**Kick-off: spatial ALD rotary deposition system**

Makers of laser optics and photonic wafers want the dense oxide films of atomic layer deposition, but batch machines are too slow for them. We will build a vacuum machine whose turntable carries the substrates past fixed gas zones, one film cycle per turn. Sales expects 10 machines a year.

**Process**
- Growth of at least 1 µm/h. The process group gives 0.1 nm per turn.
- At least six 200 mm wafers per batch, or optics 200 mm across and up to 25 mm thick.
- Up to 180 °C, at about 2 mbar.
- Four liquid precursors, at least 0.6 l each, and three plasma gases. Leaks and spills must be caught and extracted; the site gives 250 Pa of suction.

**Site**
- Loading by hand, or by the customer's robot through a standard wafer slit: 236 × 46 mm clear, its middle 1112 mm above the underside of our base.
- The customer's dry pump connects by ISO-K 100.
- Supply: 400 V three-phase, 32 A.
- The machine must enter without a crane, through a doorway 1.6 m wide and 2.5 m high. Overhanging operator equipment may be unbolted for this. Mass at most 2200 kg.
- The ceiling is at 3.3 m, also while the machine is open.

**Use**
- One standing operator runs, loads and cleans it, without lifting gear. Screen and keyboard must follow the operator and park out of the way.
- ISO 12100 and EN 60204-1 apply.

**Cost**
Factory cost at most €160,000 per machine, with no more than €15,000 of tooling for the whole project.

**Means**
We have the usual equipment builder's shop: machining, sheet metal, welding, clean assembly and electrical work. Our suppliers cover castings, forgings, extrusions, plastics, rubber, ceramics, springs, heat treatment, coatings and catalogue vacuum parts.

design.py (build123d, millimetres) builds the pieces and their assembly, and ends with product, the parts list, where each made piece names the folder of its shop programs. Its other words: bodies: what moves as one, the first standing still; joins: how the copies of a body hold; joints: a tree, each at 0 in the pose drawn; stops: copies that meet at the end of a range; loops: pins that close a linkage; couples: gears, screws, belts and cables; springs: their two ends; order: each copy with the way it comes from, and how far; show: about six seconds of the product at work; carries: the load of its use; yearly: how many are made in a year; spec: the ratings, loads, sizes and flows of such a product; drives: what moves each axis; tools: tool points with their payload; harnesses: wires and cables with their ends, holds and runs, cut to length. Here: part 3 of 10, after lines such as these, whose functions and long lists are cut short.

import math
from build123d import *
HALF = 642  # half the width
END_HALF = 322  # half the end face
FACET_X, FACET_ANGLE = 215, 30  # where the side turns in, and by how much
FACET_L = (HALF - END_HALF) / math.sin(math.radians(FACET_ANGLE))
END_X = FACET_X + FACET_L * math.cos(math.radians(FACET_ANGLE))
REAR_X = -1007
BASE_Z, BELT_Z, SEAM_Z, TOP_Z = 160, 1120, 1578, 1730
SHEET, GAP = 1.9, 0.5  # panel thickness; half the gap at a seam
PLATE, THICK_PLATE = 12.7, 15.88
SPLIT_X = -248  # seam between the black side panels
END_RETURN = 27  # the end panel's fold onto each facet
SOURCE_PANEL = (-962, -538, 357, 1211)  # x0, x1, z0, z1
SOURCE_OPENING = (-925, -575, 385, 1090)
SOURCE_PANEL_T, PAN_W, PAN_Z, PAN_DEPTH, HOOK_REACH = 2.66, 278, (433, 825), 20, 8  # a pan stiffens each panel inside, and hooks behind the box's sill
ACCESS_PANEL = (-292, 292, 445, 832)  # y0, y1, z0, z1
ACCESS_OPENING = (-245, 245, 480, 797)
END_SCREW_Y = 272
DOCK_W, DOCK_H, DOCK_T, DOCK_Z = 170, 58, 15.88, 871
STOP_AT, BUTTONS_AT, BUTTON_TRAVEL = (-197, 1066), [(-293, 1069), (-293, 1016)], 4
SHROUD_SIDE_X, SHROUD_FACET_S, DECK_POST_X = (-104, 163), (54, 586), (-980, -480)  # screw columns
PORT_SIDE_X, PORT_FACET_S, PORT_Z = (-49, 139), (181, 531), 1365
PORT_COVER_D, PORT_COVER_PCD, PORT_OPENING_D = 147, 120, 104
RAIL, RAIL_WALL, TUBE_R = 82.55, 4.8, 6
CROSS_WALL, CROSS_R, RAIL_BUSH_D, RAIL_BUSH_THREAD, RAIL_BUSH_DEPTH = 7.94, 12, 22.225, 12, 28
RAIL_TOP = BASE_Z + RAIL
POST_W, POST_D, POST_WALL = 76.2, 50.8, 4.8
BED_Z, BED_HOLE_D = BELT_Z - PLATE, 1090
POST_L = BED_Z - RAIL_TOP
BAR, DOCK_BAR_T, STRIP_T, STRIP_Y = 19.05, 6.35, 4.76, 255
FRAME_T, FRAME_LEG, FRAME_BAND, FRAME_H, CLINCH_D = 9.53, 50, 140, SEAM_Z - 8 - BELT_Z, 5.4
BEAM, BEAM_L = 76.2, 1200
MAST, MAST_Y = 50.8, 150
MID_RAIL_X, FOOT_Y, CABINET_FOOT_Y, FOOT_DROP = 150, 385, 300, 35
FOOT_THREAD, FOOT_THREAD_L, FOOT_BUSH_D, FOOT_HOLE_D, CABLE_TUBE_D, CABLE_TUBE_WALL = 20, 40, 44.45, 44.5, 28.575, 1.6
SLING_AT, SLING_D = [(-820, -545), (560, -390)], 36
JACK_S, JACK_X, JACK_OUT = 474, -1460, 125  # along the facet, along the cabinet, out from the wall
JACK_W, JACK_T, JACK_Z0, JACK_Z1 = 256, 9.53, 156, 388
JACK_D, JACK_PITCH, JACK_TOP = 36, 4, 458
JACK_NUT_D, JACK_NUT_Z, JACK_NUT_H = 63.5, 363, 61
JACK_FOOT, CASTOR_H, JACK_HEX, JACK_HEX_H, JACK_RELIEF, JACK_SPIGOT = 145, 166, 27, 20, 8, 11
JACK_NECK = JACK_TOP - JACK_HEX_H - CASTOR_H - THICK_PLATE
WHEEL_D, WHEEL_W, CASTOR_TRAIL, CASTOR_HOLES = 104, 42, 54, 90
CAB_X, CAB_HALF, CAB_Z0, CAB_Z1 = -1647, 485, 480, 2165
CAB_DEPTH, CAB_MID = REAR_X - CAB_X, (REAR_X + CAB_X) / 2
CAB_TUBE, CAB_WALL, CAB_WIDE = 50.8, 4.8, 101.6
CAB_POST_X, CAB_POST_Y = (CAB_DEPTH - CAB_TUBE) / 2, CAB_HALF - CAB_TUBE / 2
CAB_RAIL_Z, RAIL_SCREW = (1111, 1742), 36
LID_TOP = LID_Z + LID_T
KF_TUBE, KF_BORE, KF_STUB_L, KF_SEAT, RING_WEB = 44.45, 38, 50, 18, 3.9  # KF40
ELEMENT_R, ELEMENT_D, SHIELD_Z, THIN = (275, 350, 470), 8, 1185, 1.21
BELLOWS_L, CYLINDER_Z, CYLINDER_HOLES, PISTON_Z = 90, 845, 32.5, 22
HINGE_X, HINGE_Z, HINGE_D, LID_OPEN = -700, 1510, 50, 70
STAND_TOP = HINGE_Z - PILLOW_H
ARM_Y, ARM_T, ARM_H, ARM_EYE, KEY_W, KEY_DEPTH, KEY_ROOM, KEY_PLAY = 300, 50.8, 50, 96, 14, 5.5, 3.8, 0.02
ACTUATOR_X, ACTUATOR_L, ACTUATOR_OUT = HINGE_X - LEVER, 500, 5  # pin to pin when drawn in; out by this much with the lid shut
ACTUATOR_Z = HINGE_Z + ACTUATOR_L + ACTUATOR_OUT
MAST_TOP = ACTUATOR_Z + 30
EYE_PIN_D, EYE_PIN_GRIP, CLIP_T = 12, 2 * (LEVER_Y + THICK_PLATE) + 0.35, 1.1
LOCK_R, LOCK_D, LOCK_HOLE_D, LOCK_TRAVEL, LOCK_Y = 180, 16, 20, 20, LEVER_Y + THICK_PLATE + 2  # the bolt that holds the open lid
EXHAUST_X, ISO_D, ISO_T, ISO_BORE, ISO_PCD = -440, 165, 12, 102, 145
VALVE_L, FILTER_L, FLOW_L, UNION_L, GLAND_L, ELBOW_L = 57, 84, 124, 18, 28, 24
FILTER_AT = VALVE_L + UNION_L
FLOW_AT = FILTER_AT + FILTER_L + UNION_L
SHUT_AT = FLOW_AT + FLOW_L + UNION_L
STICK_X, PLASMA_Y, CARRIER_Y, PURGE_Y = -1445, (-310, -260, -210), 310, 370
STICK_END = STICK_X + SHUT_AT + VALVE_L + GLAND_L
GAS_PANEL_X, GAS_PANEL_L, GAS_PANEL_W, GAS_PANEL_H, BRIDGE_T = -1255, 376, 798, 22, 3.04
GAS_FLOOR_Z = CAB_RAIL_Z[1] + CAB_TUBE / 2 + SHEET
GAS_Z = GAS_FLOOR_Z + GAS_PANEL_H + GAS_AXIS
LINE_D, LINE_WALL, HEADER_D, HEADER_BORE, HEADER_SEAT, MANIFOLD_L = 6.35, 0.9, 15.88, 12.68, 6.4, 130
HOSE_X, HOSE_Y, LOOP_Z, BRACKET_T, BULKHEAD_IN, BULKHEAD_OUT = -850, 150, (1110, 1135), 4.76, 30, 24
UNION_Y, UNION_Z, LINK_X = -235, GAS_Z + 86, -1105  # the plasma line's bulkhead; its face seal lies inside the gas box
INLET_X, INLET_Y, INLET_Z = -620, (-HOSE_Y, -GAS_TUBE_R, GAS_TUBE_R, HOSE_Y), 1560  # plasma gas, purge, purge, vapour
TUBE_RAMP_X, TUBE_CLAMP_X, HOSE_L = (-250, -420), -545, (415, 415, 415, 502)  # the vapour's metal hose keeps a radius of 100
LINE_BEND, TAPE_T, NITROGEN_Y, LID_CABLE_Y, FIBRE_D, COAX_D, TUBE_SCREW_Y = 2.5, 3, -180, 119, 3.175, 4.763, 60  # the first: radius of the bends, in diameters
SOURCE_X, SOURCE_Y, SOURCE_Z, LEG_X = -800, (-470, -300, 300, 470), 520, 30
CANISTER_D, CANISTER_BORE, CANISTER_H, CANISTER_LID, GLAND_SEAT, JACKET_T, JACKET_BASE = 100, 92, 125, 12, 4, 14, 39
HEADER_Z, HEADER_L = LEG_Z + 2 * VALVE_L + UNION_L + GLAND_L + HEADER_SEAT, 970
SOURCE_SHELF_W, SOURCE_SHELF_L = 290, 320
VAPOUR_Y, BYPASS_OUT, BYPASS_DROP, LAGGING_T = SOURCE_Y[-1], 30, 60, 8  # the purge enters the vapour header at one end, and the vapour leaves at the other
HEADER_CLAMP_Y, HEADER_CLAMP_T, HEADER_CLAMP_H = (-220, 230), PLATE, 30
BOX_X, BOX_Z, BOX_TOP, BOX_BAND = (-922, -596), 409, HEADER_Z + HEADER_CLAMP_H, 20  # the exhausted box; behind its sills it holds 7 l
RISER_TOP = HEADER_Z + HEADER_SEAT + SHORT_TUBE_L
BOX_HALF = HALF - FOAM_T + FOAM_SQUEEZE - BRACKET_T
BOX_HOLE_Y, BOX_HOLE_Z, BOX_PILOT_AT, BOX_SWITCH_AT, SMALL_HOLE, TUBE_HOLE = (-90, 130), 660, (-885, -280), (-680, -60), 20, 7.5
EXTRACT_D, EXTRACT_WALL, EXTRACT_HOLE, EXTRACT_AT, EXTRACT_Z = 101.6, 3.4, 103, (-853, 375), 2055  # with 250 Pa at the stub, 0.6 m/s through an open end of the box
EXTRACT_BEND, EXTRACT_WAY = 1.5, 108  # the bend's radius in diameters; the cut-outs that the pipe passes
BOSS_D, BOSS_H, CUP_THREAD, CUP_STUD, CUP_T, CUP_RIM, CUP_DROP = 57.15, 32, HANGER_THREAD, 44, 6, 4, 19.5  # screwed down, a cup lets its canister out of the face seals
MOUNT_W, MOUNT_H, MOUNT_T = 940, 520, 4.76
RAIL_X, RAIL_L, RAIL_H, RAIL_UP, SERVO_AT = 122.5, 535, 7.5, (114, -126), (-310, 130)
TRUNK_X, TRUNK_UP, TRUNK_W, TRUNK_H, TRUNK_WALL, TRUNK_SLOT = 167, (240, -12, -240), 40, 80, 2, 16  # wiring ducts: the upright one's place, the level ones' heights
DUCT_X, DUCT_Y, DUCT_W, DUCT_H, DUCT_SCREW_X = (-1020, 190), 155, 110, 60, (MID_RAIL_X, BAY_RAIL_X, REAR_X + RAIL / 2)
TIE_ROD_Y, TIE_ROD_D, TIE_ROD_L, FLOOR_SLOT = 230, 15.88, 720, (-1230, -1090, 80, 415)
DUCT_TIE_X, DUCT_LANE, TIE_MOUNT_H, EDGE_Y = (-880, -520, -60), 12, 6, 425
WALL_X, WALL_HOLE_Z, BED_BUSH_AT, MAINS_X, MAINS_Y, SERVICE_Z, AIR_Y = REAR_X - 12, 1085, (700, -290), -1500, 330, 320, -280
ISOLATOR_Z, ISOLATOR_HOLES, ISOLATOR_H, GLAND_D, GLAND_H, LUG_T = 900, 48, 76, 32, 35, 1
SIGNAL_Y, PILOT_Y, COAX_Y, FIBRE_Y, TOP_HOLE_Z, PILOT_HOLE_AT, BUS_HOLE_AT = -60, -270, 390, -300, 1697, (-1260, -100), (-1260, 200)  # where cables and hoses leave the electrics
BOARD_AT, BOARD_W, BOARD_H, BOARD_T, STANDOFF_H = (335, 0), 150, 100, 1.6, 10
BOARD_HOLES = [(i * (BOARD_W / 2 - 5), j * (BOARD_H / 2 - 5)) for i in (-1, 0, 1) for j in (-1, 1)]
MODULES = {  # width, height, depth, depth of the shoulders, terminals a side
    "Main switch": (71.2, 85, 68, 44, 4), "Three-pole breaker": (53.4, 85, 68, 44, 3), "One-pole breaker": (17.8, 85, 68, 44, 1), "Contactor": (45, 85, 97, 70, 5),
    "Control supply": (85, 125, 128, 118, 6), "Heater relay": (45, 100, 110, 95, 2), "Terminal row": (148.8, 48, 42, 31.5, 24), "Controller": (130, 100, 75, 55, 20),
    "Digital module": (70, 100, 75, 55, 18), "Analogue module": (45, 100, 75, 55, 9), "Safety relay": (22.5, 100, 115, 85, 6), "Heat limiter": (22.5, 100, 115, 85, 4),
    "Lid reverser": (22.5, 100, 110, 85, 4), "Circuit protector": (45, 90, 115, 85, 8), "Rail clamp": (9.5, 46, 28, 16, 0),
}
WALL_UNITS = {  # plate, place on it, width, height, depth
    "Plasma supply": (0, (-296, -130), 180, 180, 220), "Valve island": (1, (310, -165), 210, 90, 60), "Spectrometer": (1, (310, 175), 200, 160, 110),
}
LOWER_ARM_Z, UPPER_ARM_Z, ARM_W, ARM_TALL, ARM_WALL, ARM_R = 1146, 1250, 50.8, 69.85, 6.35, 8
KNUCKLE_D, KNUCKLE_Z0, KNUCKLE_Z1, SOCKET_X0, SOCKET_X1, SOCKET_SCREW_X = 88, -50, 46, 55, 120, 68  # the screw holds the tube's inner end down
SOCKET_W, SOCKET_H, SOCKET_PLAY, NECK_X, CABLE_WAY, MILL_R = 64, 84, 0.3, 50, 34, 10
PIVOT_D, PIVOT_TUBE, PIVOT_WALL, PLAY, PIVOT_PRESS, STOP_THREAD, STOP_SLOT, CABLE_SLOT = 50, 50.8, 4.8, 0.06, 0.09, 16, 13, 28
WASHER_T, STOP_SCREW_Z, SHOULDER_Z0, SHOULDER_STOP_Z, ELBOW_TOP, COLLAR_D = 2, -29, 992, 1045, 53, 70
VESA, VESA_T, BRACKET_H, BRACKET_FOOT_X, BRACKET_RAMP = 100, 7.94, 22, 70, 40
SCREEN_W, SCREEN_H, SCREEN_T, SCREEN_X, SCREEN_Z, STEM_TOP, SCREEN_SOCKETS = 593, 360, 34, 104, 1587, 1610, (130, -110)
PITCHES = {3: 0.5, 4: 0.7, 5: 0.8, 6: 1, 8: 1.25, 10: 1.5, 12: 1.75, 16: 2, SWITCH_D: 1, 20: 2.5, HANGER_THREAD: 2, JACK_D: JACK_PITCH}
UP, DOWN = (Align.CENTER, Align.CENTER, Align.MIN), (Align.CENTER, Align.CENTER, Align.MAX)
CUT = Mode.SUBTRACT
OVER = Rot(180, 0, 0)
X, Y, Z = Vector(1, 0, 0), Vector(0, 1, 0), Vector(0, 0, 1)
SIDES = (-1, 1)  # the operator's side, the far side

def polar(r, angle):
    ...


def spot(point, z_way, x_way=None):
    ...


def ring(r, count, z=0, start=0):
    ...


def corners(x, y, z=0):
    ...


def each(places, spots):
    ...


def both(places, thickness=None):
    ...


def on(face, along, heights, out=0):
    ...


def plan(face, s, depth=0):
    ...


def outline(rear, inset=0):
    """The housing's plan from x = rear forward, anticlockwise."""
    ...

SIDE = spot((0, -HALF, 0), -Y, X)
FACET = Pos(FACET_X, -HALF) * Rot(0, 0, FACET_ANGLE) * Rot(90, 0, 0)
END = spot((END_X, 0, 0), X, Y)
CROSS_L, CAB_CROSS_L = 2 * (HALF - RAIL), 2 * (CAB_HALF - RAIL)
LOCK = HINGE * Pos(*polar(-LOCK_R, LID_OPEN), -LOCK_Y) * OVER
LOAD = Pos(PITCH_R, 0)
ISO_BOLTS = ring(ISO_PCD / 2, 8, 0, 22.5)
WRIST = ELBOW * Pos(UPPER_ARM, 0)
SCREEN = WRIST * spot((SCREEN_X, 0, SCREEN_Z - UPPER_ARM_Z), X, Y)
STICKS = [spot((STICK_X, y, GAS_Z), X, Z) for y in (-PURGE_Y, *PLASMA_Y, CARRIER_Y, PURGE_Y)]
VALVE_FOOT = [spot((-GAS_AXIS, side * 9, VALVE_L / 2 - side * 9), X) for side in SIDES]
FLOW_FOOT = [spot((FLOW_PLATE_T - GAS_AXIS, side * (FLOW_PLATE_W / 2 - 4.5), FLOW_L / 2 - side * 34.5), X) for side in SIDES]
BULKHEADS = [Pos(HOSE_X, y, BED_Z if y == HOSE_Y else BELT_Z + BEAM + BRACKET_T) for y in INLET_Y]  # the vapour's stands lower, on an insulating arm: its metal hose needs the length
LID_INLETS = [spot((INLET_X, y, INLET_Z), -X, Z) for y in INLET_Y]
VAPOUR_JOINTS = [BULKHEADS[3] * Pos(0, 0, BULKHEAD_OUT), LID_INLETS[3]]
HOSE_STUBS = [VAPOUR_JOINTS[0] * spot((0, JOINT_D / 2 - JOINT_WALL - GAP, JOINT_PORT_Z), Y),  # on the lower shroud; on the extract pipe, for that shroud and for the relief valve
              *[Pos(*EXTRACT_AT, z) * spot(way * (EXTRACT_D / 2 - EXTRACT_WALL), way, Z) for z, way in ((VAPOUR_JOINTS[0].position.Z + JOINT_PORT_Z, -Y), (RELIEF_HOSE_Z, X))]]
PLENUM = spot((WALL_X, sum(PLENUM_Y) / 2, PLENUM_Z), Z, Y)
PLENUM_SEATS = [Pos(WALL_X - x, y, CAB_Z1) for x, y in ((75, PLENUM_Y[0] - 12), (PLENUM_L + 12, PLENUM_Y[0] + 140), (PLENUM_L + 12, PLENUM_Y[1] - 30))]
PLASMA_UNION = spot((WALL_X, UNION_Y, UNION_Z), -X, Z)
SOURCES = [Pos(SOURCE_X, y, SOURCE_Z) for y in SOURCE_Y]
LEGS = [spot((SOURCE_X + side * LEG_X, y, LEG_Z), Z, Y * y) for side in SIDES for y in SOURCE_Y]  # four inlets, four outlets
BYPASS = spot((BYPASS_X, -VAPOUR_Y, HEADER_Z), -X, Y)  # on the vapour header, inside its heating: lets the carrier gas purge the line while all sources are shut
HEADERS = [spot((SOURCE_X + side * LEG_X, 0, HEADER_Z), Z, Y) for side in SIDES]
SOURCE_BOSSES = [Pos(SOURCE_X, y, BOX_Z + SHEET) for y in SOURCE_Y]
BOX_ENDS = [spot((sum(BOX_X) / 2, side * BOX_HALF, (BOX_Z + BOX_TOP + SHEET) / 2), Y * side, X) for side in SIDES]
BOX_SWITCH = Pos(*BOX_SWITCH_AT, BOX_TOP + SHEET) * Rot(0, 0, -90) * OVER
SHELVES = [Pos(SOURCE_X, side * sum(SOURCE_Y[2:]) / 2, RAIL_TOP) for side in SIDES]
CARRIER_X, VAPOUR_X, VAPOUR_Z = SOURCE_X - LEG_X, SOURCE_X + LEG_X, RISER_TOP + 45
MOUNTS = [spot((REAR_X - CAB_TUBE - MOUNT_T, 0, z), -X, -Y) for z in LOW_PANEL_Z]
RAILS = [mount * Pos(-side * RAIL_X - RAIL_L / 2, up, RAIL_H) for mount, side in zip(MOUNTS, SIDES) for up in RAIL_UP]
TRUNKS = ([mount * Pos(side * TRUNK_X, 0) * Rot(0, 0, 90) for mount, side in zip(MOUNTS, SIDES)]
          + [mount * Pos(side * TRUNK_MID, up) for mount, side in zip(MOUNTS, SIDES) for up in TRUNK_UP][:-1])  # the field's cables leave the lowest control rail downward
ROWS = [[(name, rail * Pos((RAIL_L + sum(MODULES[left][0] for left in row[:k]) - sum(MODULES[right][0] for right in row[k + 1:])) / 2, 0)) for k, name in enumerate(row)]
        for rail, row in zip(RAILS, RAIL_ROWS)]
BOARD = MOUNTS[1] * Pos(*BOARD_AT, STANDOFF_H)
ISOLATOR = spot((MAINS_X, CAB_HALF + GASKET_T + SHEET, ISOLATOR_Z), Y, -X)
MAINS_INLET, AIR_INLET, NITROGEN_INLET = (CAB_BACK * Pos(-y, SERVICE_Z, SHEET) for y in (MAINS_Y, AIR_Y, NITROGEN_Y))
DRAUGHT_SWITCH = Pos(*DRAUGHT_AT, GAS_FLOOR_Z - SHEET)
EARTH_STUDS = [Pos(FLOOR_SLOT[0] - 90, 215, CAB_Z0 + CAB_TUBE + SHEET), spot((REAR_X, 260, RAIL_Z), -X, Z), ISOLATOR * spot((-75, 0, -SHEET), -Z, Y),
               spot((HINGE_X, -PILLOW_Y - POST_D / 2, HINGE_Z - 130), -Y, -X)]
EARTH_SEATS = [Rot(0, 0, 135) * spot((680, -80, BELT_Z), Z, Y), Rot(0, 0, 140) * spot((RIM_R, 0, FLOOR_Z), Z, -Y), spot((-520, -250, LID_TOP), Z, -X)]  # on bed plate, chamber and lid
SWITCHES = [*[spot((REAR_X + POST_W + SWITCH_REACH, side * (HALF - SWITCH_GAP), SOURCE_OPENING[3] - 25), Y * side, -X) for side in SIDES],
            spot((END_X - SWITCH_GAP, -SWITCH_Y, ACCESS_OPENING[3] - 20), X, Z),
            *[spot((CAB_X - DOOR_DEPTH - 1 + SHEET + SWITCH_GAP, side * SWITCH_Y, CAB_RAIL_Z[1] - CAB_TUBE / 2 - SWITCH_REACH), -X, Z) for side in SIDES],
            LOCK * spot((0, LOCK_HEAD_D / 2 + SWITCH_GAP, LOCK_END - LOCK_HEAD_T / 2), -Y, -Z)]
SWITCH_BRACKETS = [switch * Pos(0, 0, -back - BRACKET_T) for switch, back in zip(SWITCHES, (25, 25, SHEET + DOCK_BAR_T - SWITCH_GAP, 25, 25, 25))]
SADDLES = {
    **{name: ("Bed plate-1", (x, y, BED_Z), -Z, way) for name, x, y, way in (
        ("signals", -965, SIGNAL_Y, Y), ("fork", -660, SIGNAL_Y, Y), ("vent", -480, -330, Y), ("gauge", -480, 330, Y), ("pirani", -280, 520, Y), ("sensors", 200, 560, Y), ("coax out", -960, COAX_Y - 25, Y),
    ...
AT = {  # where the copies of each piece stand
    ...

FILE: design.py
    "Stem set screw": [WRIST * spot(((PLAY - PIVOT_D) / 2 - 8, 0, z), -X) for z in (KNUCKLE_Z1 + WASHER_T + BRACKET_H / 2, SCREEN_Z - UPPER_ARM_Z)],
    "Screen case": [SCREEN],
    "Screen bezel": [SCREEN],
    "Screen glass": [SCREEN],
    "Screen screw": each(each([SCREEN], corners(VESA, VESA, -VESA_T)), [OVER]),  # VESA 100
    # gas panel
    "Gas panel": [Pos(GAS_PANEL_X, 0, GAS_FLOOR_Z)],
    "Gas panel screw": each([Pos(GAS_PANEL_X, 0, GAS_FLOOR_Z + BRIDGE_T)], corners(GAS_PANEL_L - 60, GAS_PANEL_W + 36)),
    "Gas panel nut": each(each([Pos(GAS_PANEL_X, 0, GAS_FLOOR_Z - SHEET)], corners(GAS_PANEL_L - 60, GAS_PANEL_W + 36)), [OVER]),
    "Gas elbow": STICKS,
    "Hand valve": STICKS + LEGS,
    "Gas filter": each(STICKS, [Pos(0, 0, FILTER_AT)]),
    "Flow controller": each(STICKS, [Pos(0, 0, FLOW_AT)]),
    "Air valve": each(STICKS, [Pos(0, 0, SHUT_AT)]) + each(LEGS, [Pos(0, 0, VALVE_L + UNION_L)]) + [BYPASS],
    "Outlet gland": each(STICKS, [Pos(0, 0, SHUT_AT + VALVE_L)]),
    "Valve screw": each(STICKS, [Pos(-BRIDGE_T, 0) * hole * OVER for hole in VALVE_FOOT]),
    "Flow screw": each(STICKS, [Pos(0, 0, FLOW_AT) * hole for hole in FLOW_FOOT]),
    "Plasma manifold": [spot((STICK_END + HEADER_SEAT, PLASMA_Y[1], GAS_Z), X, Y)],
    # gas lines
    "Plasma link": [Pos(LINK_X, UNION_Y, UNION_Z)],
    "Union gland": [PLASMA_UNION * Pos(0, 0, BULKHEAD_OUT)],
    "Plasma line": [Pos(HOSE_X, UNION_Y, UNION_Z)],
    "Near purge line": [Pos(HOSE_X, -PURGE_Y, GAS_Z)],
    "Far purge line": [Pos(HOSE_X, PURGE_Y, GAS_Z)],
    "Carrier line": [Pos(SOURCE_X - LEG_X, CARRIER_Y, GAS_Z)],
    "Vapour line": [Pos(SOURCE_X + LEG_X, CARRIER_Y, HEADER_Z)],
    "Line tape": [Pos(VAPOUR_X, 0, HEADER_Z)],
    "Hose bracket": [Pos(HOSE_X, 0, BELT_Z + BEAM)],
    "Bulkhead arm": [BULKHEADS[3] * Pos(0, 0, -BRACKET_T)],
    "Bulkhead screw": [BULKHEADS[3] * Pos(-51, y, -BRACKET_T) * OVER for y in (-26, 2)],
    "Gas bulkhead": [*BULKHEADS, PLASMA_UNION],
    "Bulkhead nut": each(BULKHEADS, [Pos(0, 0, -BRACKET_T) * OVER]) + [PLASMA_UNION * Pos(0, 0, -SHEET) * OVER],
    "Hose end": each(BULKHEADS, [Pos(0, 0, BULKHEAD_OUT)]) + LID_INLETS,
    "Lid connector": each(LID_INLETS, [OVER]),
    "Tube clamp": [Pos(TUBE_CLAMP_X, 0, INLET_Z) * half for half in (Rot(0, 180, 0), Location())],
    "Tube clamp screw": [Pos(TUBE_CLAMP_X, side * TUBE_SCREW_Y, 2 * INLET_Z - LID_TOP) for side in SIDES],
    # precursor sources
    "Source header": HEADERS[:1],
    "Vapour header": HEADERS[1:],
    "Header stub": [Pos(x, y, RISER_TOP) for x, y in ((CARRIER_X, CARRIER_Y), (VAPOUR_X, VAPOUR_Y))],
    "Header clamp": [spot((SOURCE_X, y, HEADER_Z), Z, -Y) * half for half in (Location(), Rot(0, 180, 0)) for y in HEADER_CLAMP_Y],
    "Header screw": [Pos(SOURCE_X, y, HEADER_Z - HEADER_CLAMP_H) * OVER for y in HEADER_CLAMP_Y],
    "Header nut": [Pos(SOURCE_X, y, BOX_TOP + SHEET) for y in HEADER_CLAMP_Y],
    "Header cap": each(HEADERS, [spot((side * HEADER_L / 2, 0, 0), X * side) for side in SIDES])
    + [spot((STICK_END + HEADER_SEAT, PLASMA_Y[1] + side * MANIFOLD_L / 2, GAS_Z), Y * side) for side in SIDES],
    "Header gland": each(LEGS, [Pos(0, 0, 2 * VALVE_L + UNION_L)]),
    "Canister gland": each(LEGS, [OVER]),
    "Bypass gland": [BYPASS * Pos(0, 0, VALVE_L), BYPASS * OVER],
    "Bypass line": [Pos(CARRIER_X, 0, HEADER_Z)],
    "Canister": SOURCES,
    "Canister lid": each(SOURCES, [Pos(0, 0, CANISTER_H)]),
    "Dip tube": each(SOURCES, [Pos(-LEG_X, 0, CANISTER_H)]),
    "Source jacket": SOURCES,
    "Valve jacket": [source * Rot(0, 0, 180 * (source.position.Y > 0)) for source in SOURCES],
    "Source shelf": SHELVES,
    "Source box": [Pos(0, 0, BOX_Z)],
    "Box roof": [Pos(0, 0, BOX_TOP)],
    "Box frame": BOX_ENDS,
    "Box gasket": each(BOX_ENDS, [Pos(0, 0, BRACKET_T)]),
    "Extract pipe": [Pos(*EXTRACT_AT, BOX_TOP)],
    "Extract plenum": [PLENUM],
    "Plenum screw": each(PLENUM_SEATS, [Pos(0, 0, SHEET)]),
    "Plenum nut": each(PLENUM_SEATS, [Pos(0, 0, -SHEET) * OVER]),
    "Joint shroud": VAPOUR_JOINTS,
    "Hose stub": HOSE_STUBS,
    "Source boss": SOURCE_BOSSES,
    "Source cup": each(SOURCES, [Pos(0, 0, -JACKET_BASE - CUP_T)]),
    "Cup nut": each(SOURCE_BOSSES, [Pos(0, 0, BOSS_H)]),
    "Boss screw": each(SOURCE_BOSSES, [Pos(20, 0, -SHEET - BRIDGE_T) * OVER]),
    "Shelf screw": each(SHELVES, corners(SOURCE_SHELF_W + 36, SOURCE_SHELF_L - 60, BRIDGE_T)),
    # electrics
    "Cabinet wall": [spot((REAR_X - 12, 0, CAB_Z0 + CAB_TUBE), X, Y)],
    "Cabinet floor": [Pos(CAB_MID, 0, CAB_Z0 + CAB_TUBE)],
    "Power plate": MOUNTS[:1],
    "Control plate": MOUNTS[1:],
    "Plate screw": each(MOUNTS, corners(2 * CAB_POST_Y, MOUNT_H - 140)),
    "Mounting rail": RAILS,
    "Rail screw": each(RAILS, [Pos(x, 0, 1 - RAIL_H) for x in (22.5, RAIL_L / 2, RAIL_L - 22.5)]),
    **{name: [place for row in ROWS for module, place in row if module == name] for name in MODULES},
    "Servo drive": [MOUNTS[0] * Pos(*SERVO_AT)],
    "Servo screw": each([MOUNTS[0] * Pos(*SERVO_AT)], corners(68, 168, 3)),
    **{name: [MOUNTS[plate] * Pos(*at)] for name, (plate, at, *_) in WALL_UNITS.items()},
    "Unit screw": [screw for plate, at, w, h, _ in WALL_UNITS.values() for screw in each([MOUNTS[plate] * Pos(*at)], corners(w + 16, h - 20, 3))],
    "Floor duct": [Pos(DUCT_X[0], side * DUCT_Y, RAIL_TOP) for side in SIDES],
    "Floor duct screw": [Pos(x, side * DUCT_Y, RAIL_TOP + THIN) for side in SIDES for x in DUCT_SCREW_X],
    "Tie rod": [Pos(MID_RAIL_X, side * TIE_ROD_Y, RAIL_TOP) for side in SIDES],
    "Grommet": [spot((WALL_X, y, z), X) for y, z in ((-200, TOP_HOLE_Z), (60, WALL_HOLE_Z))],
    "Tie mount": [MOUNTS[0] * Pos(x, up) for x, up in ((-EDGE_Y, 220), (-EDGE_Y, 0), (EDGE_Y, 220), (EDGE_Y, -100))] + on(MOUNTS[1], [EDGE_Y + 20], (-160, 110))
    + [spot((x, y, GAS_FLOOR_Z - SHEET), -Z, Y) for x, y in ((-1330, -300), (-1200, -380), (-1380, 0))] + [spot((ACTUATOR_X + MAST / 2, -MAST_Y, 1900), X, Y)]
    + [spot((x, y, BED_Z), -Z, way) for x, y, way in ((-965, -380, Y), (-920, -220, X), (-920, 400, X), (-700, -430, Y), (-300, -560, Y), (160, -565, Y), (560, -290, Y))]
    + [spot((WALL_X + SHEET, y, z), X, Y) for y, z in ((40, 960), (-150, 620))] + [spot((-1330, CAB_POST_Y, CAB_RAIL_Z[0] - CAB_WIDE / 2), -Z, Y), SCREEN * Pos(SCREEN_SOCKETS[0], 10) * OVER]
    + [END * Pos(-END_SCREW_Y, 1460, -SHEET - BAR) * OVER],
    "Draught switch": [DRAUGHT_SWITCH, BOX_SWITCH],
    "Cable saddle": [spot(*saddle[1:]) for saddle in SADDLES.values()],
    "Air fitting": [LOAD * spot((0, -23.5, CYLINDER_Z + z), -Y, X) for z in (8.2, 85.8)],
    "Air regulator": [AIR_INLET],
    "Nitrogen regulator": [NITROGEN_INLET],
    "Regulator screw": each([AIR_INLET * OVER, NITROGEN_INLET * OVER], ring(14, 2, SHEET)),
    "Large grommet": [spot((WALL_X, y, WALL_HOLE_Z), X) for y in (-380, PILOT_Y, SIGNAL_Y, COAX_Y)] + [spot((WALL_X, FIBRE_Y, TOP_HOLE_Z - 5), X), Pos(MAINS_X, MAINS_Y, CAB_Z0 + CAB_TUBE)]
    + [Pos(*at, GAS_FLOOR_Z - SHEET) for at in (PILOT_HOLE_AT, BUS_HOLE_AT)],
    "Box grommet": [spot((BOX_X[0] + SHEET, y, BOX_HOLE_Z), -X) for y in BOX_HOLE_Y] + [Pos(*BOX_PILOT_AT, BOX_TOP)],
    "Small grommet": [LOCK * Pos(0, 0, HALF - SHEET - LOCK_Y), Pos(VAPOUR_X, VAPOUR_Y, BOX_TOP)],
    "Cable bush": [Pos(*BED_BUSH_AT, BELT_Z), WRIST * Pos(0, 0, STEM_TOP + 6 - UPPER_ARM_Z)],
    "Mains gland": [MAINS_INLET],
    "Gland nut": [MAINS_INLET * OVER * Pos(0, 0, SHEET)],
    "Isolator body": [ISOLATOR],
    "Isolator front": [ISOLATOR],
    "Isolator knob": [ISOLATOR],
    "Isolator screw": each([ISOLATOR], corners(ISOLATOR_HOLES, ISOLATOR_HOLES, 6)),
    "Earth stud": EARTH_STUDS,
    "Earth nut": each(EARTH_STUDS, [Pos(0, 0, 1 + LUG_T)]),
    "Earth screw": each(EARTH_SEATS, [Pos(0, 0, LUG_T)]),
    "Wire duct": TRUNKS[2:],
    "Upright duct": TRUNKS[:2],
    "Duct cover": TRUNKS,
    "Wire duct screw": each(TRUNKS, ring(MOUNT_H / 2 - 65, 2, TRUNK_WALL)),
    "Interlock board": [BOARD],
    "Board standoff": each([BOARD], [Pos(*at, -STANDOFF_H) for at in BOARD_HOLES]),
    "Board screw": each([BOARD], [Pos(*at, BOARD_T) for at in BOARD_HOLES]),

    "Switch bracket": SWITCH_BRACKETS,
    "Guard switch": SWITCHES,
    "Switch nut": each(SWITCH_BRACKETS, [OVER]),
}
SHARED = {  # parts that serve in several places; their copies number on in this order
    "Button screw M4x10": ["Deck screw", "Flow screw", "Port cover screw", "Hood screw", "Regulator screw", "Servo screw", "Well screw", "Plenum screw"],
    "Button screw M4x16": ["Duct screw", "Fan screw", "Isolator screw", "Screen screw"],
    "Button screw M5x8": ["Cheek screw", "Rail screw", "Unit screw", "Wire duct screw", "Floor duct screw", "Valve screw"],
    "Button screw M5x12": ["Panel screw", "Access screw", "Shroud screw", "Cover screw", "Cabinet screw", "Service screw", "Latch screw", "Lid switch screw", "Plate screw", "Back screw", "Bulkhead screw"],
    "Button screw M6x12": ["Shelf screw", "Guard screw", "Earth screw", "Gas panel screw", "Boss screw"],
    "Cap screw M6x20": ["Dock screw", "Cylinder screw", "Trap screw", "Collector screw", "Cap screw", "Sector screw"],
    "Cap screw M8x25": ["Motor screw", "Lift pot screw", "Column foot screw", "Home flag"],
    "Cap screw M10x40": ["Spindle bolt", "Gas flange screw", "Motor plate screw"],
    "Cap screw M12x25": ["Column bolt", "Cabinet bolt", "Jack bolt"],
    "Clinch nut": ["Hood nut", "Duct nut", "Plenum nut"],
    "Thrust washer": ["End washer", "Hanger washer"],
    "Vented screw M12x30": ["End screw", "Hanger screw"],
    "Short tube": ["Dip tube", "Header stub"],
    "Frame post": ["Seam post", "Rear post", "Bay post", "Front post"],
    "Bar post": ["Deck post", "Shroud post"],
    "Mounting plate": ["Power plate", "Control plate"],
    "Cabinet post": ["Cabinet rear post", "Cabinet front post"],
    "Plinth foot rail": ["Plinth end rail", "Plinth cross rail"],
    "Plinth rail": ["Plinth low rail", "Plinth top rail"],
    "Cross rail": ["Foot rail", "Bay rail"],
    "Float seat": ["Lid seat", "Pillow washer"],
    "Cabinet wide rail": ["Cabinet lower rail", "Cabinet upper rail"],
    "Thin nut M24": ["Hanger nut", "Cup nut"],
    "Thin nut M18": ["Switch nut", "Coupling nut"],
    "Nut M6": ["Earth nut", "Header nut", "Gas panel nut"],
    "Grommet 40": ["Large grommet", "Box grommet"],
    "Grommet 20": ["Grommet", "Small grommet"],
    "Cap screw M6x70": ["Tube clamp screw", "Header screw"],
    "Stop screw M16": ["Shoulder stop", "Knuckle stop"],
    "Vented screw M6x45": ["Shield screw", "Stud cap screw", "Heater screw"],
    "Button screw M8x16": ["Socket screw", "Tray screw"],
    "Cap screw M10x80": ["Cover ring screw", "Chamber bolt"],
    "Set screw M10x8": ["Pillow grub", "Arm set screw", "Column set screw", "Stem set screw", "Pulley grub"],
    "Cap screw M8x35": ["Slit screw", "Exhaust screw"],
    "Vented screw M5x16": ["Insulator screw", "Stud screw", "Bond screw"],
    "Wiring duct": ["Upright duct", "Wire duct"],
    "Tie saddle": ["Cable saddle", "Tie mount"],
    "Hole plug": ["Knuckle cap", "Elbow cap"],
    "Weld gland": ["Outlet gland", "Header gland", "Canister gland", "Bypass gland", "Union gland"],
    "Parallel key": ["Spindle key", "Hinge key"],
}
AT.update({kind: [place for use in uses for place in AT[use]] for kind, uses in SHARED.items()})
AT.update({part: AT[whole] for part, whole in (  # pieces that share a place
    ("KF seal", "KF ring"), ("Hatch seal", "Hatch ring"), ("Gas flange seal", "Gas flange ring"), ("Exhaust seal", "Exhaust ring"), ("Float spring", "Float bush"),
)})


# ---------------------------------------------------------------- features

def seen_from(piece, place=Location()):
    """A place of the machine, in the coordinates of that piece."""
    return AT[piece][0].inverse() * place


def holes(spots, d, depth):
    with Locations(*spots):
        Cylinder(d / 2, depth, align=DOWN, mode=CUT)


def holes_for(piece, screw, d, depth, above=0):
    """Holes in that piece under each copy of the screw, from its head down."""
    box = BuildPart._get_context().part.bounding_box()
    spots = []
    for place in AT[screw]:
        start = seen_from(piece, place) * Pos(0, 0, above)
        ends = zip(start.position, (start * Pos(0, 0, -depth - above)).position, box.min, box.max)
        if all(min(a, b) < high and max(a, b) > low for a, b, low, high in ends):
            spots.append(start)
    holes(spots, d, depth + above)


def block(x0, x1, y0, y1, z0, z1, at=Location(), mode=Mode.ADD):
    with Locations(at * Pos((x0 + x1) / 2, (y0 + y1) / 2, (z0 + z1) / 2)):
        Box(x1 - x0, y1 - y0, z1 - z0, mode=mode)


def disc(d, z0, z1, at=(Location(),), mode=Mode.ADD):
    with Locations(*each(at, [Pos(0, 0, z0)])):
        Cylinder(d / 2, z1 - z0, align=UP, mode=mode)


def raise_sketch(sketch, z0, z1, at=Location(), mode=Mode.ADD):
    extrude(at * Pos(0, 0, z0) * sketch, amount=z1 - z0, dir=Plane(at).z_dir, mode=mode)


def prism(points, z0, z1, at=Location(), radius=0, mode=Mode.ADD):
    with BuildSketch() as section:
        Polygon(*points, align=None)
        if radius:
            fillet(section.vertices(), radius)
    raise_sketch(section.sketch, z0, z1, at, mode)


def pad(x0, x1, y0, y1, z0, z1, radius, at=Location(), mode=Mode.ADD):
    prism([(x0, y0), (x1, y0), (x1, y1), (x0, y1)], z0, z1, at, radius, mode)


def slab(w, h, z0, z1, radius, at=Location(), mode=Mode.ADD):
    pad(-w / 2, w / 2, -h / 2, h / 2, z0, z1, radius, at, mode)


def slot(length, width, z0, z1, at=Location(), mode=Mode.ADD):
    with BuildSketch() as section:
        SlotOverall(length, width)
    raise_sketch(section.sketch, z0, z1, at, mode)


def turned(profile, at=Location(), arc=360, mode=Mode.ADD):
    """Revolves (diameter, z) points about z."""
    with BuildSketch(Plane.XZ) as section:
        Polygon(*[(d / 2, z) for d, z in profile], align=None)
    revolve(at * section.sketch, Axis(at.position, Plane(at).z_dir), arc, mode=mode)


def sleeve(outer, bore, z0, z1, at=Location(), mode=Mode.ADD):
    turned([(bore, z0), (outer, z0), (outer, z1), (bore, z1)], at, mode=mode)


def ring_groove(bore, cord, z):
    """Squeezes the O-ring by 24% when the face at z is shut."""
    sleeve(bore + 2.6 * cord, bore, z - 0.76 * cord, z, mode=CUT)


def sector(r0, r1, angle, inset, radius):
    """A sector about +x whose straight sides stand in by inset."""
    apex = inset / math.sin(math.radians(angle / 2))
    x, y = polar(3 * r1, angle / 2)
    with BuildSketch(mode=Mode.PRIVATE) as section:
        Circle(r1, mode=Mode.ADD)
        Circle(r0, mode=CUT)
        Polygon((apex, 0), (apex + x, -y), (apex + x, y), align=None, mode=Mode.INTERSECT)
        fillet([v for v in section.vertices() if abs(v.Y) > 0.1], radius)
    return section.sketch


def wedge(r0, r1, angle, inset, radius, z0, z1, mode=Mode.ADD):
    raise_sketch(sector(r0, r1, angle, inset, radius), z0, z1, mode=mode)


def box_tube(w, h, wall, length, mitres=(0, 0), r=TUBE_R):
    """Along z; the length is that of the +x face."""
    slab(w, h, 0, length, r)
    slab(w - 2 * wall, h - 2 * wall, 0, length, r - wall, mode=CUT)
    if mitres[0]:
        block(-2 * w, w, -h, h, -w, 0, Pos(w / 2, 0, 0) * Rot(0, mitres[0], 0), CUT)
    if mitres[1]:
        block(-2 * w, w, -h, h, 0, w, Pos(w / 2, 0, length) * Rot(0, -mitres[1], 0), CUT)


def fold(path, z0, z1, at=Location(), t=SHEET):
    """Sheet bent along a path; the metal lies to its left, and the inside radius is t."""
    outer = [Vector(p) for p in path]
    lefts = [Z.cross((b - a).normalized()) for a, b in zip(outer, outer[1:])]
    inner = [p + (a + b) * (t / (1 + a.dot(b))) for p, a, b in zip(outer, lefts[:1] + lefts, lefts + lefts[-1:])]
    with BuildSketch() as section:
        Polygon(*outer, *inner[::-1], align=None)
        for k in range(1, len(outer) - 1):
            turns_left = lefts[k - 1].cross(lefts[k]).Z > 0
            for corner, outside in ((outer[k], turns_left), (inner[k], not turns_left)):
                fillet(section.vertices().sort_by_distance(corner)[0], 2 * t if outside else t)
    raise_sketch(section.sketch, z0, z1, at)


def pan(w, h, depth):
    """Sheet of those half sizes under z = 0, with its four edges folded down."""
    fold([(w, -depth), (w, 0), (-w, 0), (-w, -depth)], 2 * SHEET + GAP - h, h - 2 * SHEET - GAP, Plane.XZ.location)
    fold([(h, -depth), (h, 0), (-h, 0), (-h, -depth)], 2 * SHEET + GAP - w, w - 2 * SHEET - GAP, Plane.YZ.location)


def shut_corners(half, length, high, t):
    """Carries the three walls of a scoop on above their bends, until they meet for a corner weld."""
    block(t + PLAY - half, half - t - PLAY, length - t, length, 2 * t + GAP, high)
    for x in -half, half - t:
        block(x, x + t, length - 3 * t, length - t - PLAY, 2 * t + GAP, high)


def scoop(width, length, high, t=SHEET):
    """Sheet with both sides and its far end folded up; it is open at y = 0."""
    half = width / 2
    fold([(-half, high), (-half, 0), (half, 0), (half, high)], 2 * t - length, 0, Plane.XZ.location, t)
    fold([(length - 4 * t, 0), (length, 0), (length, high)], 2 * t + GAP - half, half - 2 * t - GAP, Plane.YZ.location, t)
    shut_corners(half, length, high, t)


def arc_slot(d, z, width, angles):
    """A slot round a tube's wall, with round ends at the two angles."""
    turned([(d / 2, z - width / 2), (d + 2, z - width / 2), (d + 2, z + width / 2), (d / 2, z + width / 2)], Rot(0, 0, angles[0]), angles[1] - angles[0], CUT)
    holes([Rot(0, 0, angle) * spot((d / 2 + 1, 0, z), X, Z) for angle in angles], width, d / 4 + 1)


def key_seat(at, mode=CUT):
    """Parallel key 14 x 9 x 45; at lies on the shaft's surface, x pointing out."""
    slot(45, KEY_W, -KEY_DEPTH, 9 - KEY_DEPTH, at * spot((0, 0, 0), X, Z), mode)


def stud_profile(size, z, length, wide=1.6):
    """(diameter, z) points of a threaded stud on a shoulder at z: relief, thread and chamfer."""
    pitch = PITCHES[size]
    root, relief, edge = round(size - 1.5 * pitch, 1), math.copysign(round(wide * pitch, 1), length), math.copysign(0.1 * size, length)
    return [(root, z), (root, z + relief), (size, z + relief), (size, z + length - edge), (0.8 * size, z + length), (0, z + length)]


def kf_flange(bore, length, tube=KF_TUBE):
    """KF40 flange with its face on z = 0 and its tube up to length."""
    back = 3 + math.tan(math.radians(15)) * (55 - tube) / 2
    turned([(bore, 2.5), (41.2, 2.5), (41.2, 0), (55, 0), (55, 3), (tube, back), (tube, length), (bore, length)])


def iso_flange(at=Location(), bore=97.6, hole=9):
    """ISO-F 100 flange with its face on z = 0."""
    turned([(ISO_BORE, 0), (ISO_D, 0), (ISO_D, ISO_T), (bore, ISO_T), (bore, 4.5), (ISO_BORE, 4.5)], at)
    disc(hole, 0, ISO_T, each([at], ISO_BOLTS), CUT)


def mirrored(piece, plane=Plane.XZ):
    with BuildPart() as part:
        add(piece)
        mirror(about=plane, mode=Mode.REPLACE)
    return part.part


# ---------------------------------------------------------------- frame

def make_near_rail():
    with BuildPart() as part:
        box_tube(RAIL, RAIL, RAIL_WALL, FACET_X - REAR_X, (0, FACET_ANGLE / 2))
        holes_for("Near rail", "Rail bush", RAIL_BUSH_D, RAIL)
        holes_for("Near rail", "Cable tube", CABLE_TUBE_D, RAIL)
    return part.part


def make_far_rail():
    with BuildPart() as part:
        box_tube(RAIL, RAIL, RAIL_WALL, FACET_X - REAR_X, (0, FACET_ANGLE / 2))
    return part.part


def make_facet_rail():
    with BuildPart() as part:
        box_tube(RAIL, RAIL, RAIL_WALL, FACET_L, (FACET_ANGLE / 2, 45 - FACET_ANGLE / 2))
    return part.part


def make_end_rail():
    with BuildPart() as part:
        box_tube(RAIL, RAIL, RAIL_WALL, 2 * END_HALF, (45 - FACET_ANGLE / 2,) * 2)
    return part.part


def make_cross_rail():
    with BuildPart() as part:
        box_tube(RAIL, RAIL, CROSS_WALL, CROSS_L, r=CROSS_R)  # one jig drills it for every place
        holes_for("Foot rail", "Foot bush", FOOT_HOLE_D, 0, RAIL)
        holes_for("Foot rail", "Floor duct screw", 5, 12)
        for use in "Foot rail", "Bay rail":
            holes_for(use, "Pipe clamp screw", 8, 100)
            holes_for(use, "Shelf screw", 6, 12)
    return part.part


def make_plinth_rail():
    with BuildPart() as part:
        box_tube(RAIL, RAIL, RAIL_WALL, CAB_DEPTH)
        holes_for("Plinth top rail", "Rail bush", RAIL_BUSH_D, RAIL)
    return part.part


def make_plinth_foot_rail():
    with BuildPart() as part:
        box_tube(RAIL, RAIL, RAIL_WALL, CAB_CROSS_L)
        holes_for("Plinth end rail", "Foot bush", FOOT_HOLE_D, 0, RAIL)
        holes_for("Plinth end rail", "Service screw", 5, 12)
    return part.part


def make_plinth_web():
    with BuildPart() as part:
        block(-CAB_DEPTH / 2, CAB_DEPTH / 2, 0, CAB_Z0 - RAIL - RAIL_TOP, 0, PLATE)
        holes_for("Plinth web", "Jack bolt", 12, 30)
    return part.part


def make_drip_floor():
    with BuildPart() as part:
        prism(outline(REAR_X, 20), 0, SHEET)
        block(CAB_X + 20, REAR_X, 20 - CAB_HALF, CAB_HALF - 20, 0, SHEET)
        holes_for("Drip floor", "Levelling foot", 22, 0, FOOT_DROP)
        for k in range(-5, 6):  # lets the cabinet's air in
            slot(600, 8, 0, SHEET, Pos(CAB_MID + 25 * k, 0) * Rot(0, 0, 90), CUT)
    return part.part


def make_jack_pad():
    with BuildPart() as part:
        block(-95, 95, 0, JACK_Z1 - RAIL_TOP, 0, PLATE)
        holes_for("Jack pad", "Jack bolt", 12, 30)
    return part.part


def make_frame_post():
    with BuildPart() as part:
        box_tube(POST_W, POST_D, POST_WALL, POST_L)  # one jig drills it for every place
        for use, screw, depth in ("Seam post", "Panel screw", 60), ("Rear post", "Access screw", 60), ("Rear post", "Panel screw", 12), ("Bay post", "Access screw", 60):
            holes_for(use, screw, 5, depth)
    return part.part


def make_near_corner_strip():
    with BuildPart() as part:
        fold([plan(FACET, FACET_L - 65, SHEET), outline(0, SHEET)[2], plan(END, -STRIP_Y, SHEET)], RAIL_TOP, BED_Z, seen_from("Near corner strip"), STRIP_T)
        block(FACET_L - 20, FACET_L + 80, 975, BED_Z, -80, 0, seen_from("Near corner strip", FACET), CUT)  # clears the buttons
        holes_for("Near corner strip", "Panel screw", 5, 8)
        holes_for("Near corner strip", "Access screw", 5, 10)
    return part.part


def make_far_corner_strip():
    return mirrored(make_near_corner_strip())


def make_dock_bar():
    with BuildPart() as part:
        Box(2 * STRIP_Y, 63.5, DOCK_BAR_T, align=UP)
        holes_for("Dock bar", "Dock screw", 6, 25)
    return part.part


def make_bed_plate():
    with BuildPart() as part:
        prism(outline(REAR_X, SHEET), 0, PLATE, radius=TUBE_R)
        disc(BED_HOLE_D, 0, PLATE, mode=CUT)
        pad(ACTUATOR_X + 55, HINGE_X - 55, -480, 480, 0, PLATE, 30, mode=CUT)  # way for gas lines and cables
        disc(SLING_D, 0, PLATE, both([Pos(*at) for at in SLING_AT]), CUT)
        disc(EXTRACT_WAY, 0, PLATE, [Pos(*EXTRACT_AT)], CUT)
        holes_for("Bed plate", "Cable bush", CABLE_WAY, PLATE)
        holes_for("Bed plate", "Chamber bolt", 10, 70)
        holes_for("Bed plate", "Earth screw", 6, 16)
        holes_for("Bed plate", "Bulkhead screw", 5, BRACKET_T + PLATE)
    return part.part


def make_lift_beam():
    with BuildPart() as part:
        box_tube(BEAM, BEAM, RAIL_WALL, BEAM_L)
    return part.part


def make_hinge_stand():
    with BuildPart() as part:
        box_tube(BEAM, POST_D, RAIL_WALL, STAND_TOP - THICK_PLATE - BELT_Z - BEAM)
    return part.part


def make_stand_cap():
    with BuildPart() as part:
        slab(206, 70, 0, THICK_PLATE, 5)
        holes_for("Stand cap", "Pillow bolt", 16, 50)
    return part.part


def make_mast():
    with BuildPart() as part:
        box_tube(MAST, MAST, POST_WALL, MAST_TOP - BELT_Z - BEAM)
    return part.part


def make_mast_head():
    with BuildPart() as part:
        box_tube(MAST, MAST, RAIL_WALL, 2 * MAST_Y + MAST)
    return part.part


def make_mast_lug():
    with BuildPart() as part:
        disc(36, 0, THICK_PLATE)
        block(-18, 18, 0, MAST_TOP - ACTUATOR_Z, 0, THICK_PLATE)
        disc(EYE_PIN_D, 0, THICK_PLATE, mode=CUT)
    return part.part


def make_shroud_frame(name, legs, ports):
    """Two legs for the shroud's screws, and a band round the openings for those of the port covers."""
    with BuildPart() as part:
        for s in legs:
            block(s - FRAME_LEG / 2, s + FRAME_LEG / 2, 0, FRAME_H, 0, FRAME_T)
        block(legs[0] - FRAME_LEG / 2, max(legs[1] + FRAME_LEG / 2, ports[1] + FRAME_BAND / 2), -FRAME_BAND / 2, FRAME_BAND / 2, 0, FRAME_T, Pos(0, PORT_Z - BELT_Z))
        holes_for(name, "Port cover", PORT_OPENING_D, 15)
        holes_for(name, "Shroud screw", 5, 15)
        holes_for(name, "Port cover screw", 4, 15)
    return part.part


def make_side_frame():
    return make_shroud_frame("Side frame", SHROUD_SIDE_X, PORT_SIDE_X)


def make_facet_frame():
    return make_shroud_frame("Facet frame", SHROUD_FACET_S, PORT_FACET_S)


def make_bar_post():
    with BuildPart() as part:
        Box(BAR, BAR, SEAM_Z - SHEET - BELT_Z, align=UP)
        holes_for("Deck post", "Shroud screw", 5, 25)
        holes_for("Deck post", "Deck screw", 4, 13)
    return part.part


def make_foot_bush():
    with BuildPart() as part:
        turned([(FOOT_THREAD, 0), (FOOT_BUSH_D - 6, 0), (FOOT_BUSH_D, 3), (FOOT_BUSH_D, RAIL - 3), (FOOT_BUSH_D - 6, RAIL), (22, RAIL), (22, FOOT_THREAD_L), (FOOT_THREAD, FOOT_THREAD_L)])  # bevelled for flush welds
    return part.part


def make_rail_bush():
    with BuildPart() as part:
        disc(RAIL_BUSH_D, -RAIL, 0)
        chamfer(part.edges().filter_by(GeomType.CIRCLE), 2)  # for flush welds
        disc(RAIL_BUSH_THREAD, -RAIL_BUSH_DEPTH, 0, mode=CUT)
    return part.part


def make_cable_tube():
    with BuildPart() as part:
        sleeve(CABLE_TUBE_D, CABLE_TUBE_D - 2 * CABLE_TUBE_WALL, -RAIL, 0)
    return part.part


def make_levelling_foot():
    with BuildPart() as part:
        turned([(0, 0), (80, 0), (80, 8), (34, 18), (34, 25), (20, 25), (20, 135), (0, 135)])
    return part.part


# ---------------------------------------------------------------- transport jacks

def make_jack_back():
    with BuildPart() as part:
        block(-JACK_W / 2, JACK_W / 2, 0, JACK_Z1 - PLATE - JACK_Z0, 0, JACK_T)
        holes_for("Jack back", "Jack bolt", 13.5, JACK_T)
    return part.part


def make_jack_shelf():
    with BuildPart() as part:
        prism([(-JACK_W / 2, 0), (-JACK_W / 2, -142), (-42, -200), (42, -200), (JACK_W / 2, -142), (JACK_W / 2, 0)], 0, PLATE)
        disc(JACK_NUT_D + 0.3, 0, PLATE, [Pos(0, -JACK_OUT)], CUT)
    return part.part


def make_jack_gusset():
    with BuildPart() as part:
        high = JACK_Z1 - PLATE - JACK_Z0
        prism([(0, 0), (22, 0), (130, high - 10), (130, high), (0, high)], 0, JACK_T)
    return part.part


def make_jack_nut():
    with BuildPart() as part:
        sleeve(JACK_NUT_D, JACK_D, 0, JACK_NUT_H)
        chamfer(part.edges().filter_by(GeomType.CIRCLE), 1)
    return part.part


def make_jack_screw():
    with BuildPart() as part:
        neck, root = JACK_NECK, JACK_D - 5
        turned([(0, -JACK_SPIGOT), (23, -JACK_SPIGOT), (25, 1 - JACK_SPIGOT), (25, 0), (root, 0), (root, JACK_RELIEF - 2.5), (JACK_D, JACK_RELIEF), (JACK_D, neck - 2), (JACK_D - 4, neck), (0, neck)])
        hexagon(JACK_HEX, neck, neck + JACK_HEX_H)
    return part.part


def make_jack_foot():
    with BuildPart() as part:
        slab(JACK_FOOT, JACK_FOOT, 0, THICK_PLATE, 4)
        disc(25.4, 0, THICK_PLATE, mode=CUT)
        holes_for("Jack foot", "Castor screw", 10, 30)
    return part.part


def make_castor_plate():
    with BuildPart() as part:
        slab(116, 116, CASTOR_H - 6, CASTOR_H, 10)
        disc(90, CASTOR_H - 18, CASTOR_H - 6)
        disc(20, CASTOR_H - 32, CASTOR_H - 18)  # king pin
        disc(11, CASTOR_H - 6, CASTOR_H, corners(CASTOR_HOLES, CASTOR_HOLES), CUT)
    return part.part


def make_castor_fork():
    with BuildPart() as part:
        crown, axle, inside = CASTOR_H - 32, spot((-CASTOR_TRAIL, 0, WHEEL_D / 2), Y, X), WHEEL_W / 2 + 3
        leg = [(-36, crown), (-CASTOR_TRAIL - 20, WHEEL_D / 2 + 12), (-CASTOR_TRAIL - 18, WHEEL_D / 2 - 16), (-CASTOR_TRAIL + 14, WHEEL_D / 2 - 20), (36, crown - 14), (36, crown)]
        sleeve(96, 20.1, crown, CASTOR_H - 18)
        prism(leg, inside, inside + 5, Plane.XZ.location)
        prism(leg, -inside - 5, -inside, Plane.XZ.location)
        disc(15, -inside, inside, [axle])
        disc(21, inside + 5, inside + 11, [axle, axle * OVER])
    return part.part


def make_castor_wheel():
    with BuildPart() as part:
        Cylinder(WHEEL_D / 2, WHEEL_W)
        fillet(part.edges().filter_by(GeomType.CIRCLE), 6)
        for face in (Location(), OVER):
            sleeve(WHEEL_D - 26, 36, WHEEL_W / 2 - 5, WHEEL_W / 2, face, CUT)
        Cylinder(15, WHEEL_W + 5.8)
        Cylinder(7.55, WHEEL_W + 6, mode=CUT)
    return part.part


# ---------------------------------------------------------------- black panels and controls

def make_near_bay_panel():
    with BuildPart() as part:
        fold([(REAR_X - SHEET, -CAB_HALF - 6), (REAR_X - SHEET, -HALF), (SPLIT_X - GAP, -HALF)], RAIL_TOP + GAP, BELT_Z, seen_from("Near bay panel"))
        pad(*SOURCE_OPENING, -SHEET, 0, 10, seen_from("Near bay panel", SIDE), CUT)
        holes_for("Near bay panel", "Panel screw", 5.5, SHEET)
        holes_for("Near bay panel", "Access screw", 5.5, SOURCE_PANEL_T + SHEET)
    return part.part


def make_far_bay_panel():
    return mirrored(make_near_bay_panel())


def make_near_front_panel():
    with BuildPart() as part:
        fold([(SPLIT_X + GAP, -HALF), (FACET_X, -HALF), plan(FACET, FACET_L - END_RETURN - GAP)], RAIL_TOP + GAP, BELT_Z, seen_from("Near front panel"))
        holes_for("Near front panel", "Panel screw", 5.5, 3)
        holes_for("Near front panel", "Jack bolt", 14, 15)
    return part.part


def make_far_front_panel():
    with BuildPart() as part:
        add(mirrored(make_near_front_panel()))
        holes_for("Far front panel", "Button barrel", 22.3, SHEET)
    return part.part


def make_end_panel():
    with BuildPart() as part:
        x, y = plan(FACET, FACET_L - END_RETURN + GAP)
        fold([(x, y), (END_X, -END_HALF), (END_X, END_HALF), (x, -y)], RAIL_TOP + GAP, BELT_Z, seen_from("End panel"))
        pad(*ACCESS_OPENING, -SHEET, 0, 10, seen_from("End panel", END), CUT)
        holes_for("End panel", "Panel screw", 5.5, 3)
        holes_for("End panel", "Access screw", 5.5, 5)
        holes_for("End panel", "Dock screw", 6.6, 15)
        holes_for("End panel", "Contact block", 22.3, 0, SHEET)
    return part.part


def make_access_panel():
    with BuildPart() as part:
        pad(*ACCESS_PANEL, 0, SHEET, 3, seen_from("Access panel", END))
        holes_for("Access panel", "Access screw", 5.5, SHEET)
    return part.part


def make_source_panel():
    with BuildPart() as part:
        pad(*SOURCE_PANEL, 0, SOURCE_PANEL_T, 3, seen_from("Source panel", SIDE))
        holes_for("Source panel", "Access screw", 5.5, SOURCE_PANEL_T)
    return part.part


def make_panel_pan():
    with BuildPart() as part:
        w, h = PAN_W / 2, (PAN_Z[1] - PAN_Z[0]) / 2
        pan(w, h, PAN_DEPTH)
        root, tip, throat = 2 * SHEET + GAP - h, BOX_Z + BOX_BAND - HOOK_REACH - sum(PAN_Z) / 2, BOX_HALF - HALF
        for x in -w, w - SHEET:  # each hook's slope draws the panel onto the gasket as it is let down
            prism([(root, throat), (tip + HOOK_REACH / 2, throat), (tip, throat - 2), (tip, -PAN_DEPTH), (root, -PAN_DEPTH)], x, x + SHEET, Plane.YZ.location)
    return part.part


def make_dock_pad():
    with BuildPart() as part:
        slab(DOCK_W, DOCK_H, 0, DOCK_T, 4)
        holes_for("Dock pad", "Dock screw", 6.6, DOCK_T)
        holes_for("Dock pad", "Dock screw", 11, 0, 5)
        disc(16, 4, DOCK_T, ring(40, 2), CUT)  # take the transfer module's pins
    return part.part


def make_stop_guard():
    with BuildPart() as part:
        slab(66, 66, 0, 20, 6)
        disc(22, -14, 0)
        disc(54, 5, 20, mode=CUT)
        disc(16.1, -6 - BUTTON_TRAVEL, 5, mode=CUT)
        disc(19, -6 - BUTTON_TRAVEL, -4, mode=CUT)
    return part.part


def make_stop_head():
    with BuildPart() as part:
        turned([(0, -6), (18.8, -6), (18.8, -4), (16, -4), (16, 16), (40, 18), (40, 29), (0, 29)])
        fillet(part.edges().group_by(Axis.Z)[-1], 6)
    return part.part


def make_button_barrel():
    with BuildPart() as part:
        turned([(0, -14), (22, -14), (22, 0), (32, 0), (32, 9), (30, 11), (27.1, 11), (27.1, 2), (16.1, 2), (16.1, -4), (19, -4), (19, -6 - BUTTON_TRAVEL), (0, -6 - BUTTON_TRAVEL)])
    return part.part


def make_button_cap():
    with BuildPart() as part:
        turned([(0, -6), (18.8, -6), (18.8, -4), (16, -4), (16, 7), (27, 7), (27, 13), (25, 14), (0, 14)])
    return part.part


def make_contact_block():
    with BuildPart() as part:
        disc(29, -8, 0)
        slab(30, 40, -45, -8, 2)
        disc(22, -14, 0, mode=CUT)
    return part.part


# ---------------------------------------------------------------- shroud and hood

def make_near_shroud():
    with BuildPart() as part:
        fold([(REAR_X - SHEET, -CAB_HALF - 6), (REAR_X - SHEET, -HALF), (FACET_X - GAP, -HALF)], BELT_Z + GAP, SEAM_Z, seen_from("Near shroud"))
        holes_for("Near shroud", "Shroud screw", 5.5, SHEET)
        holes_for("Near shroud", "Port cover", PORT_OPENING_D, SHEET)
        holes_for("Near shroud", "Port cover screw", 5, 5)
    return part.part
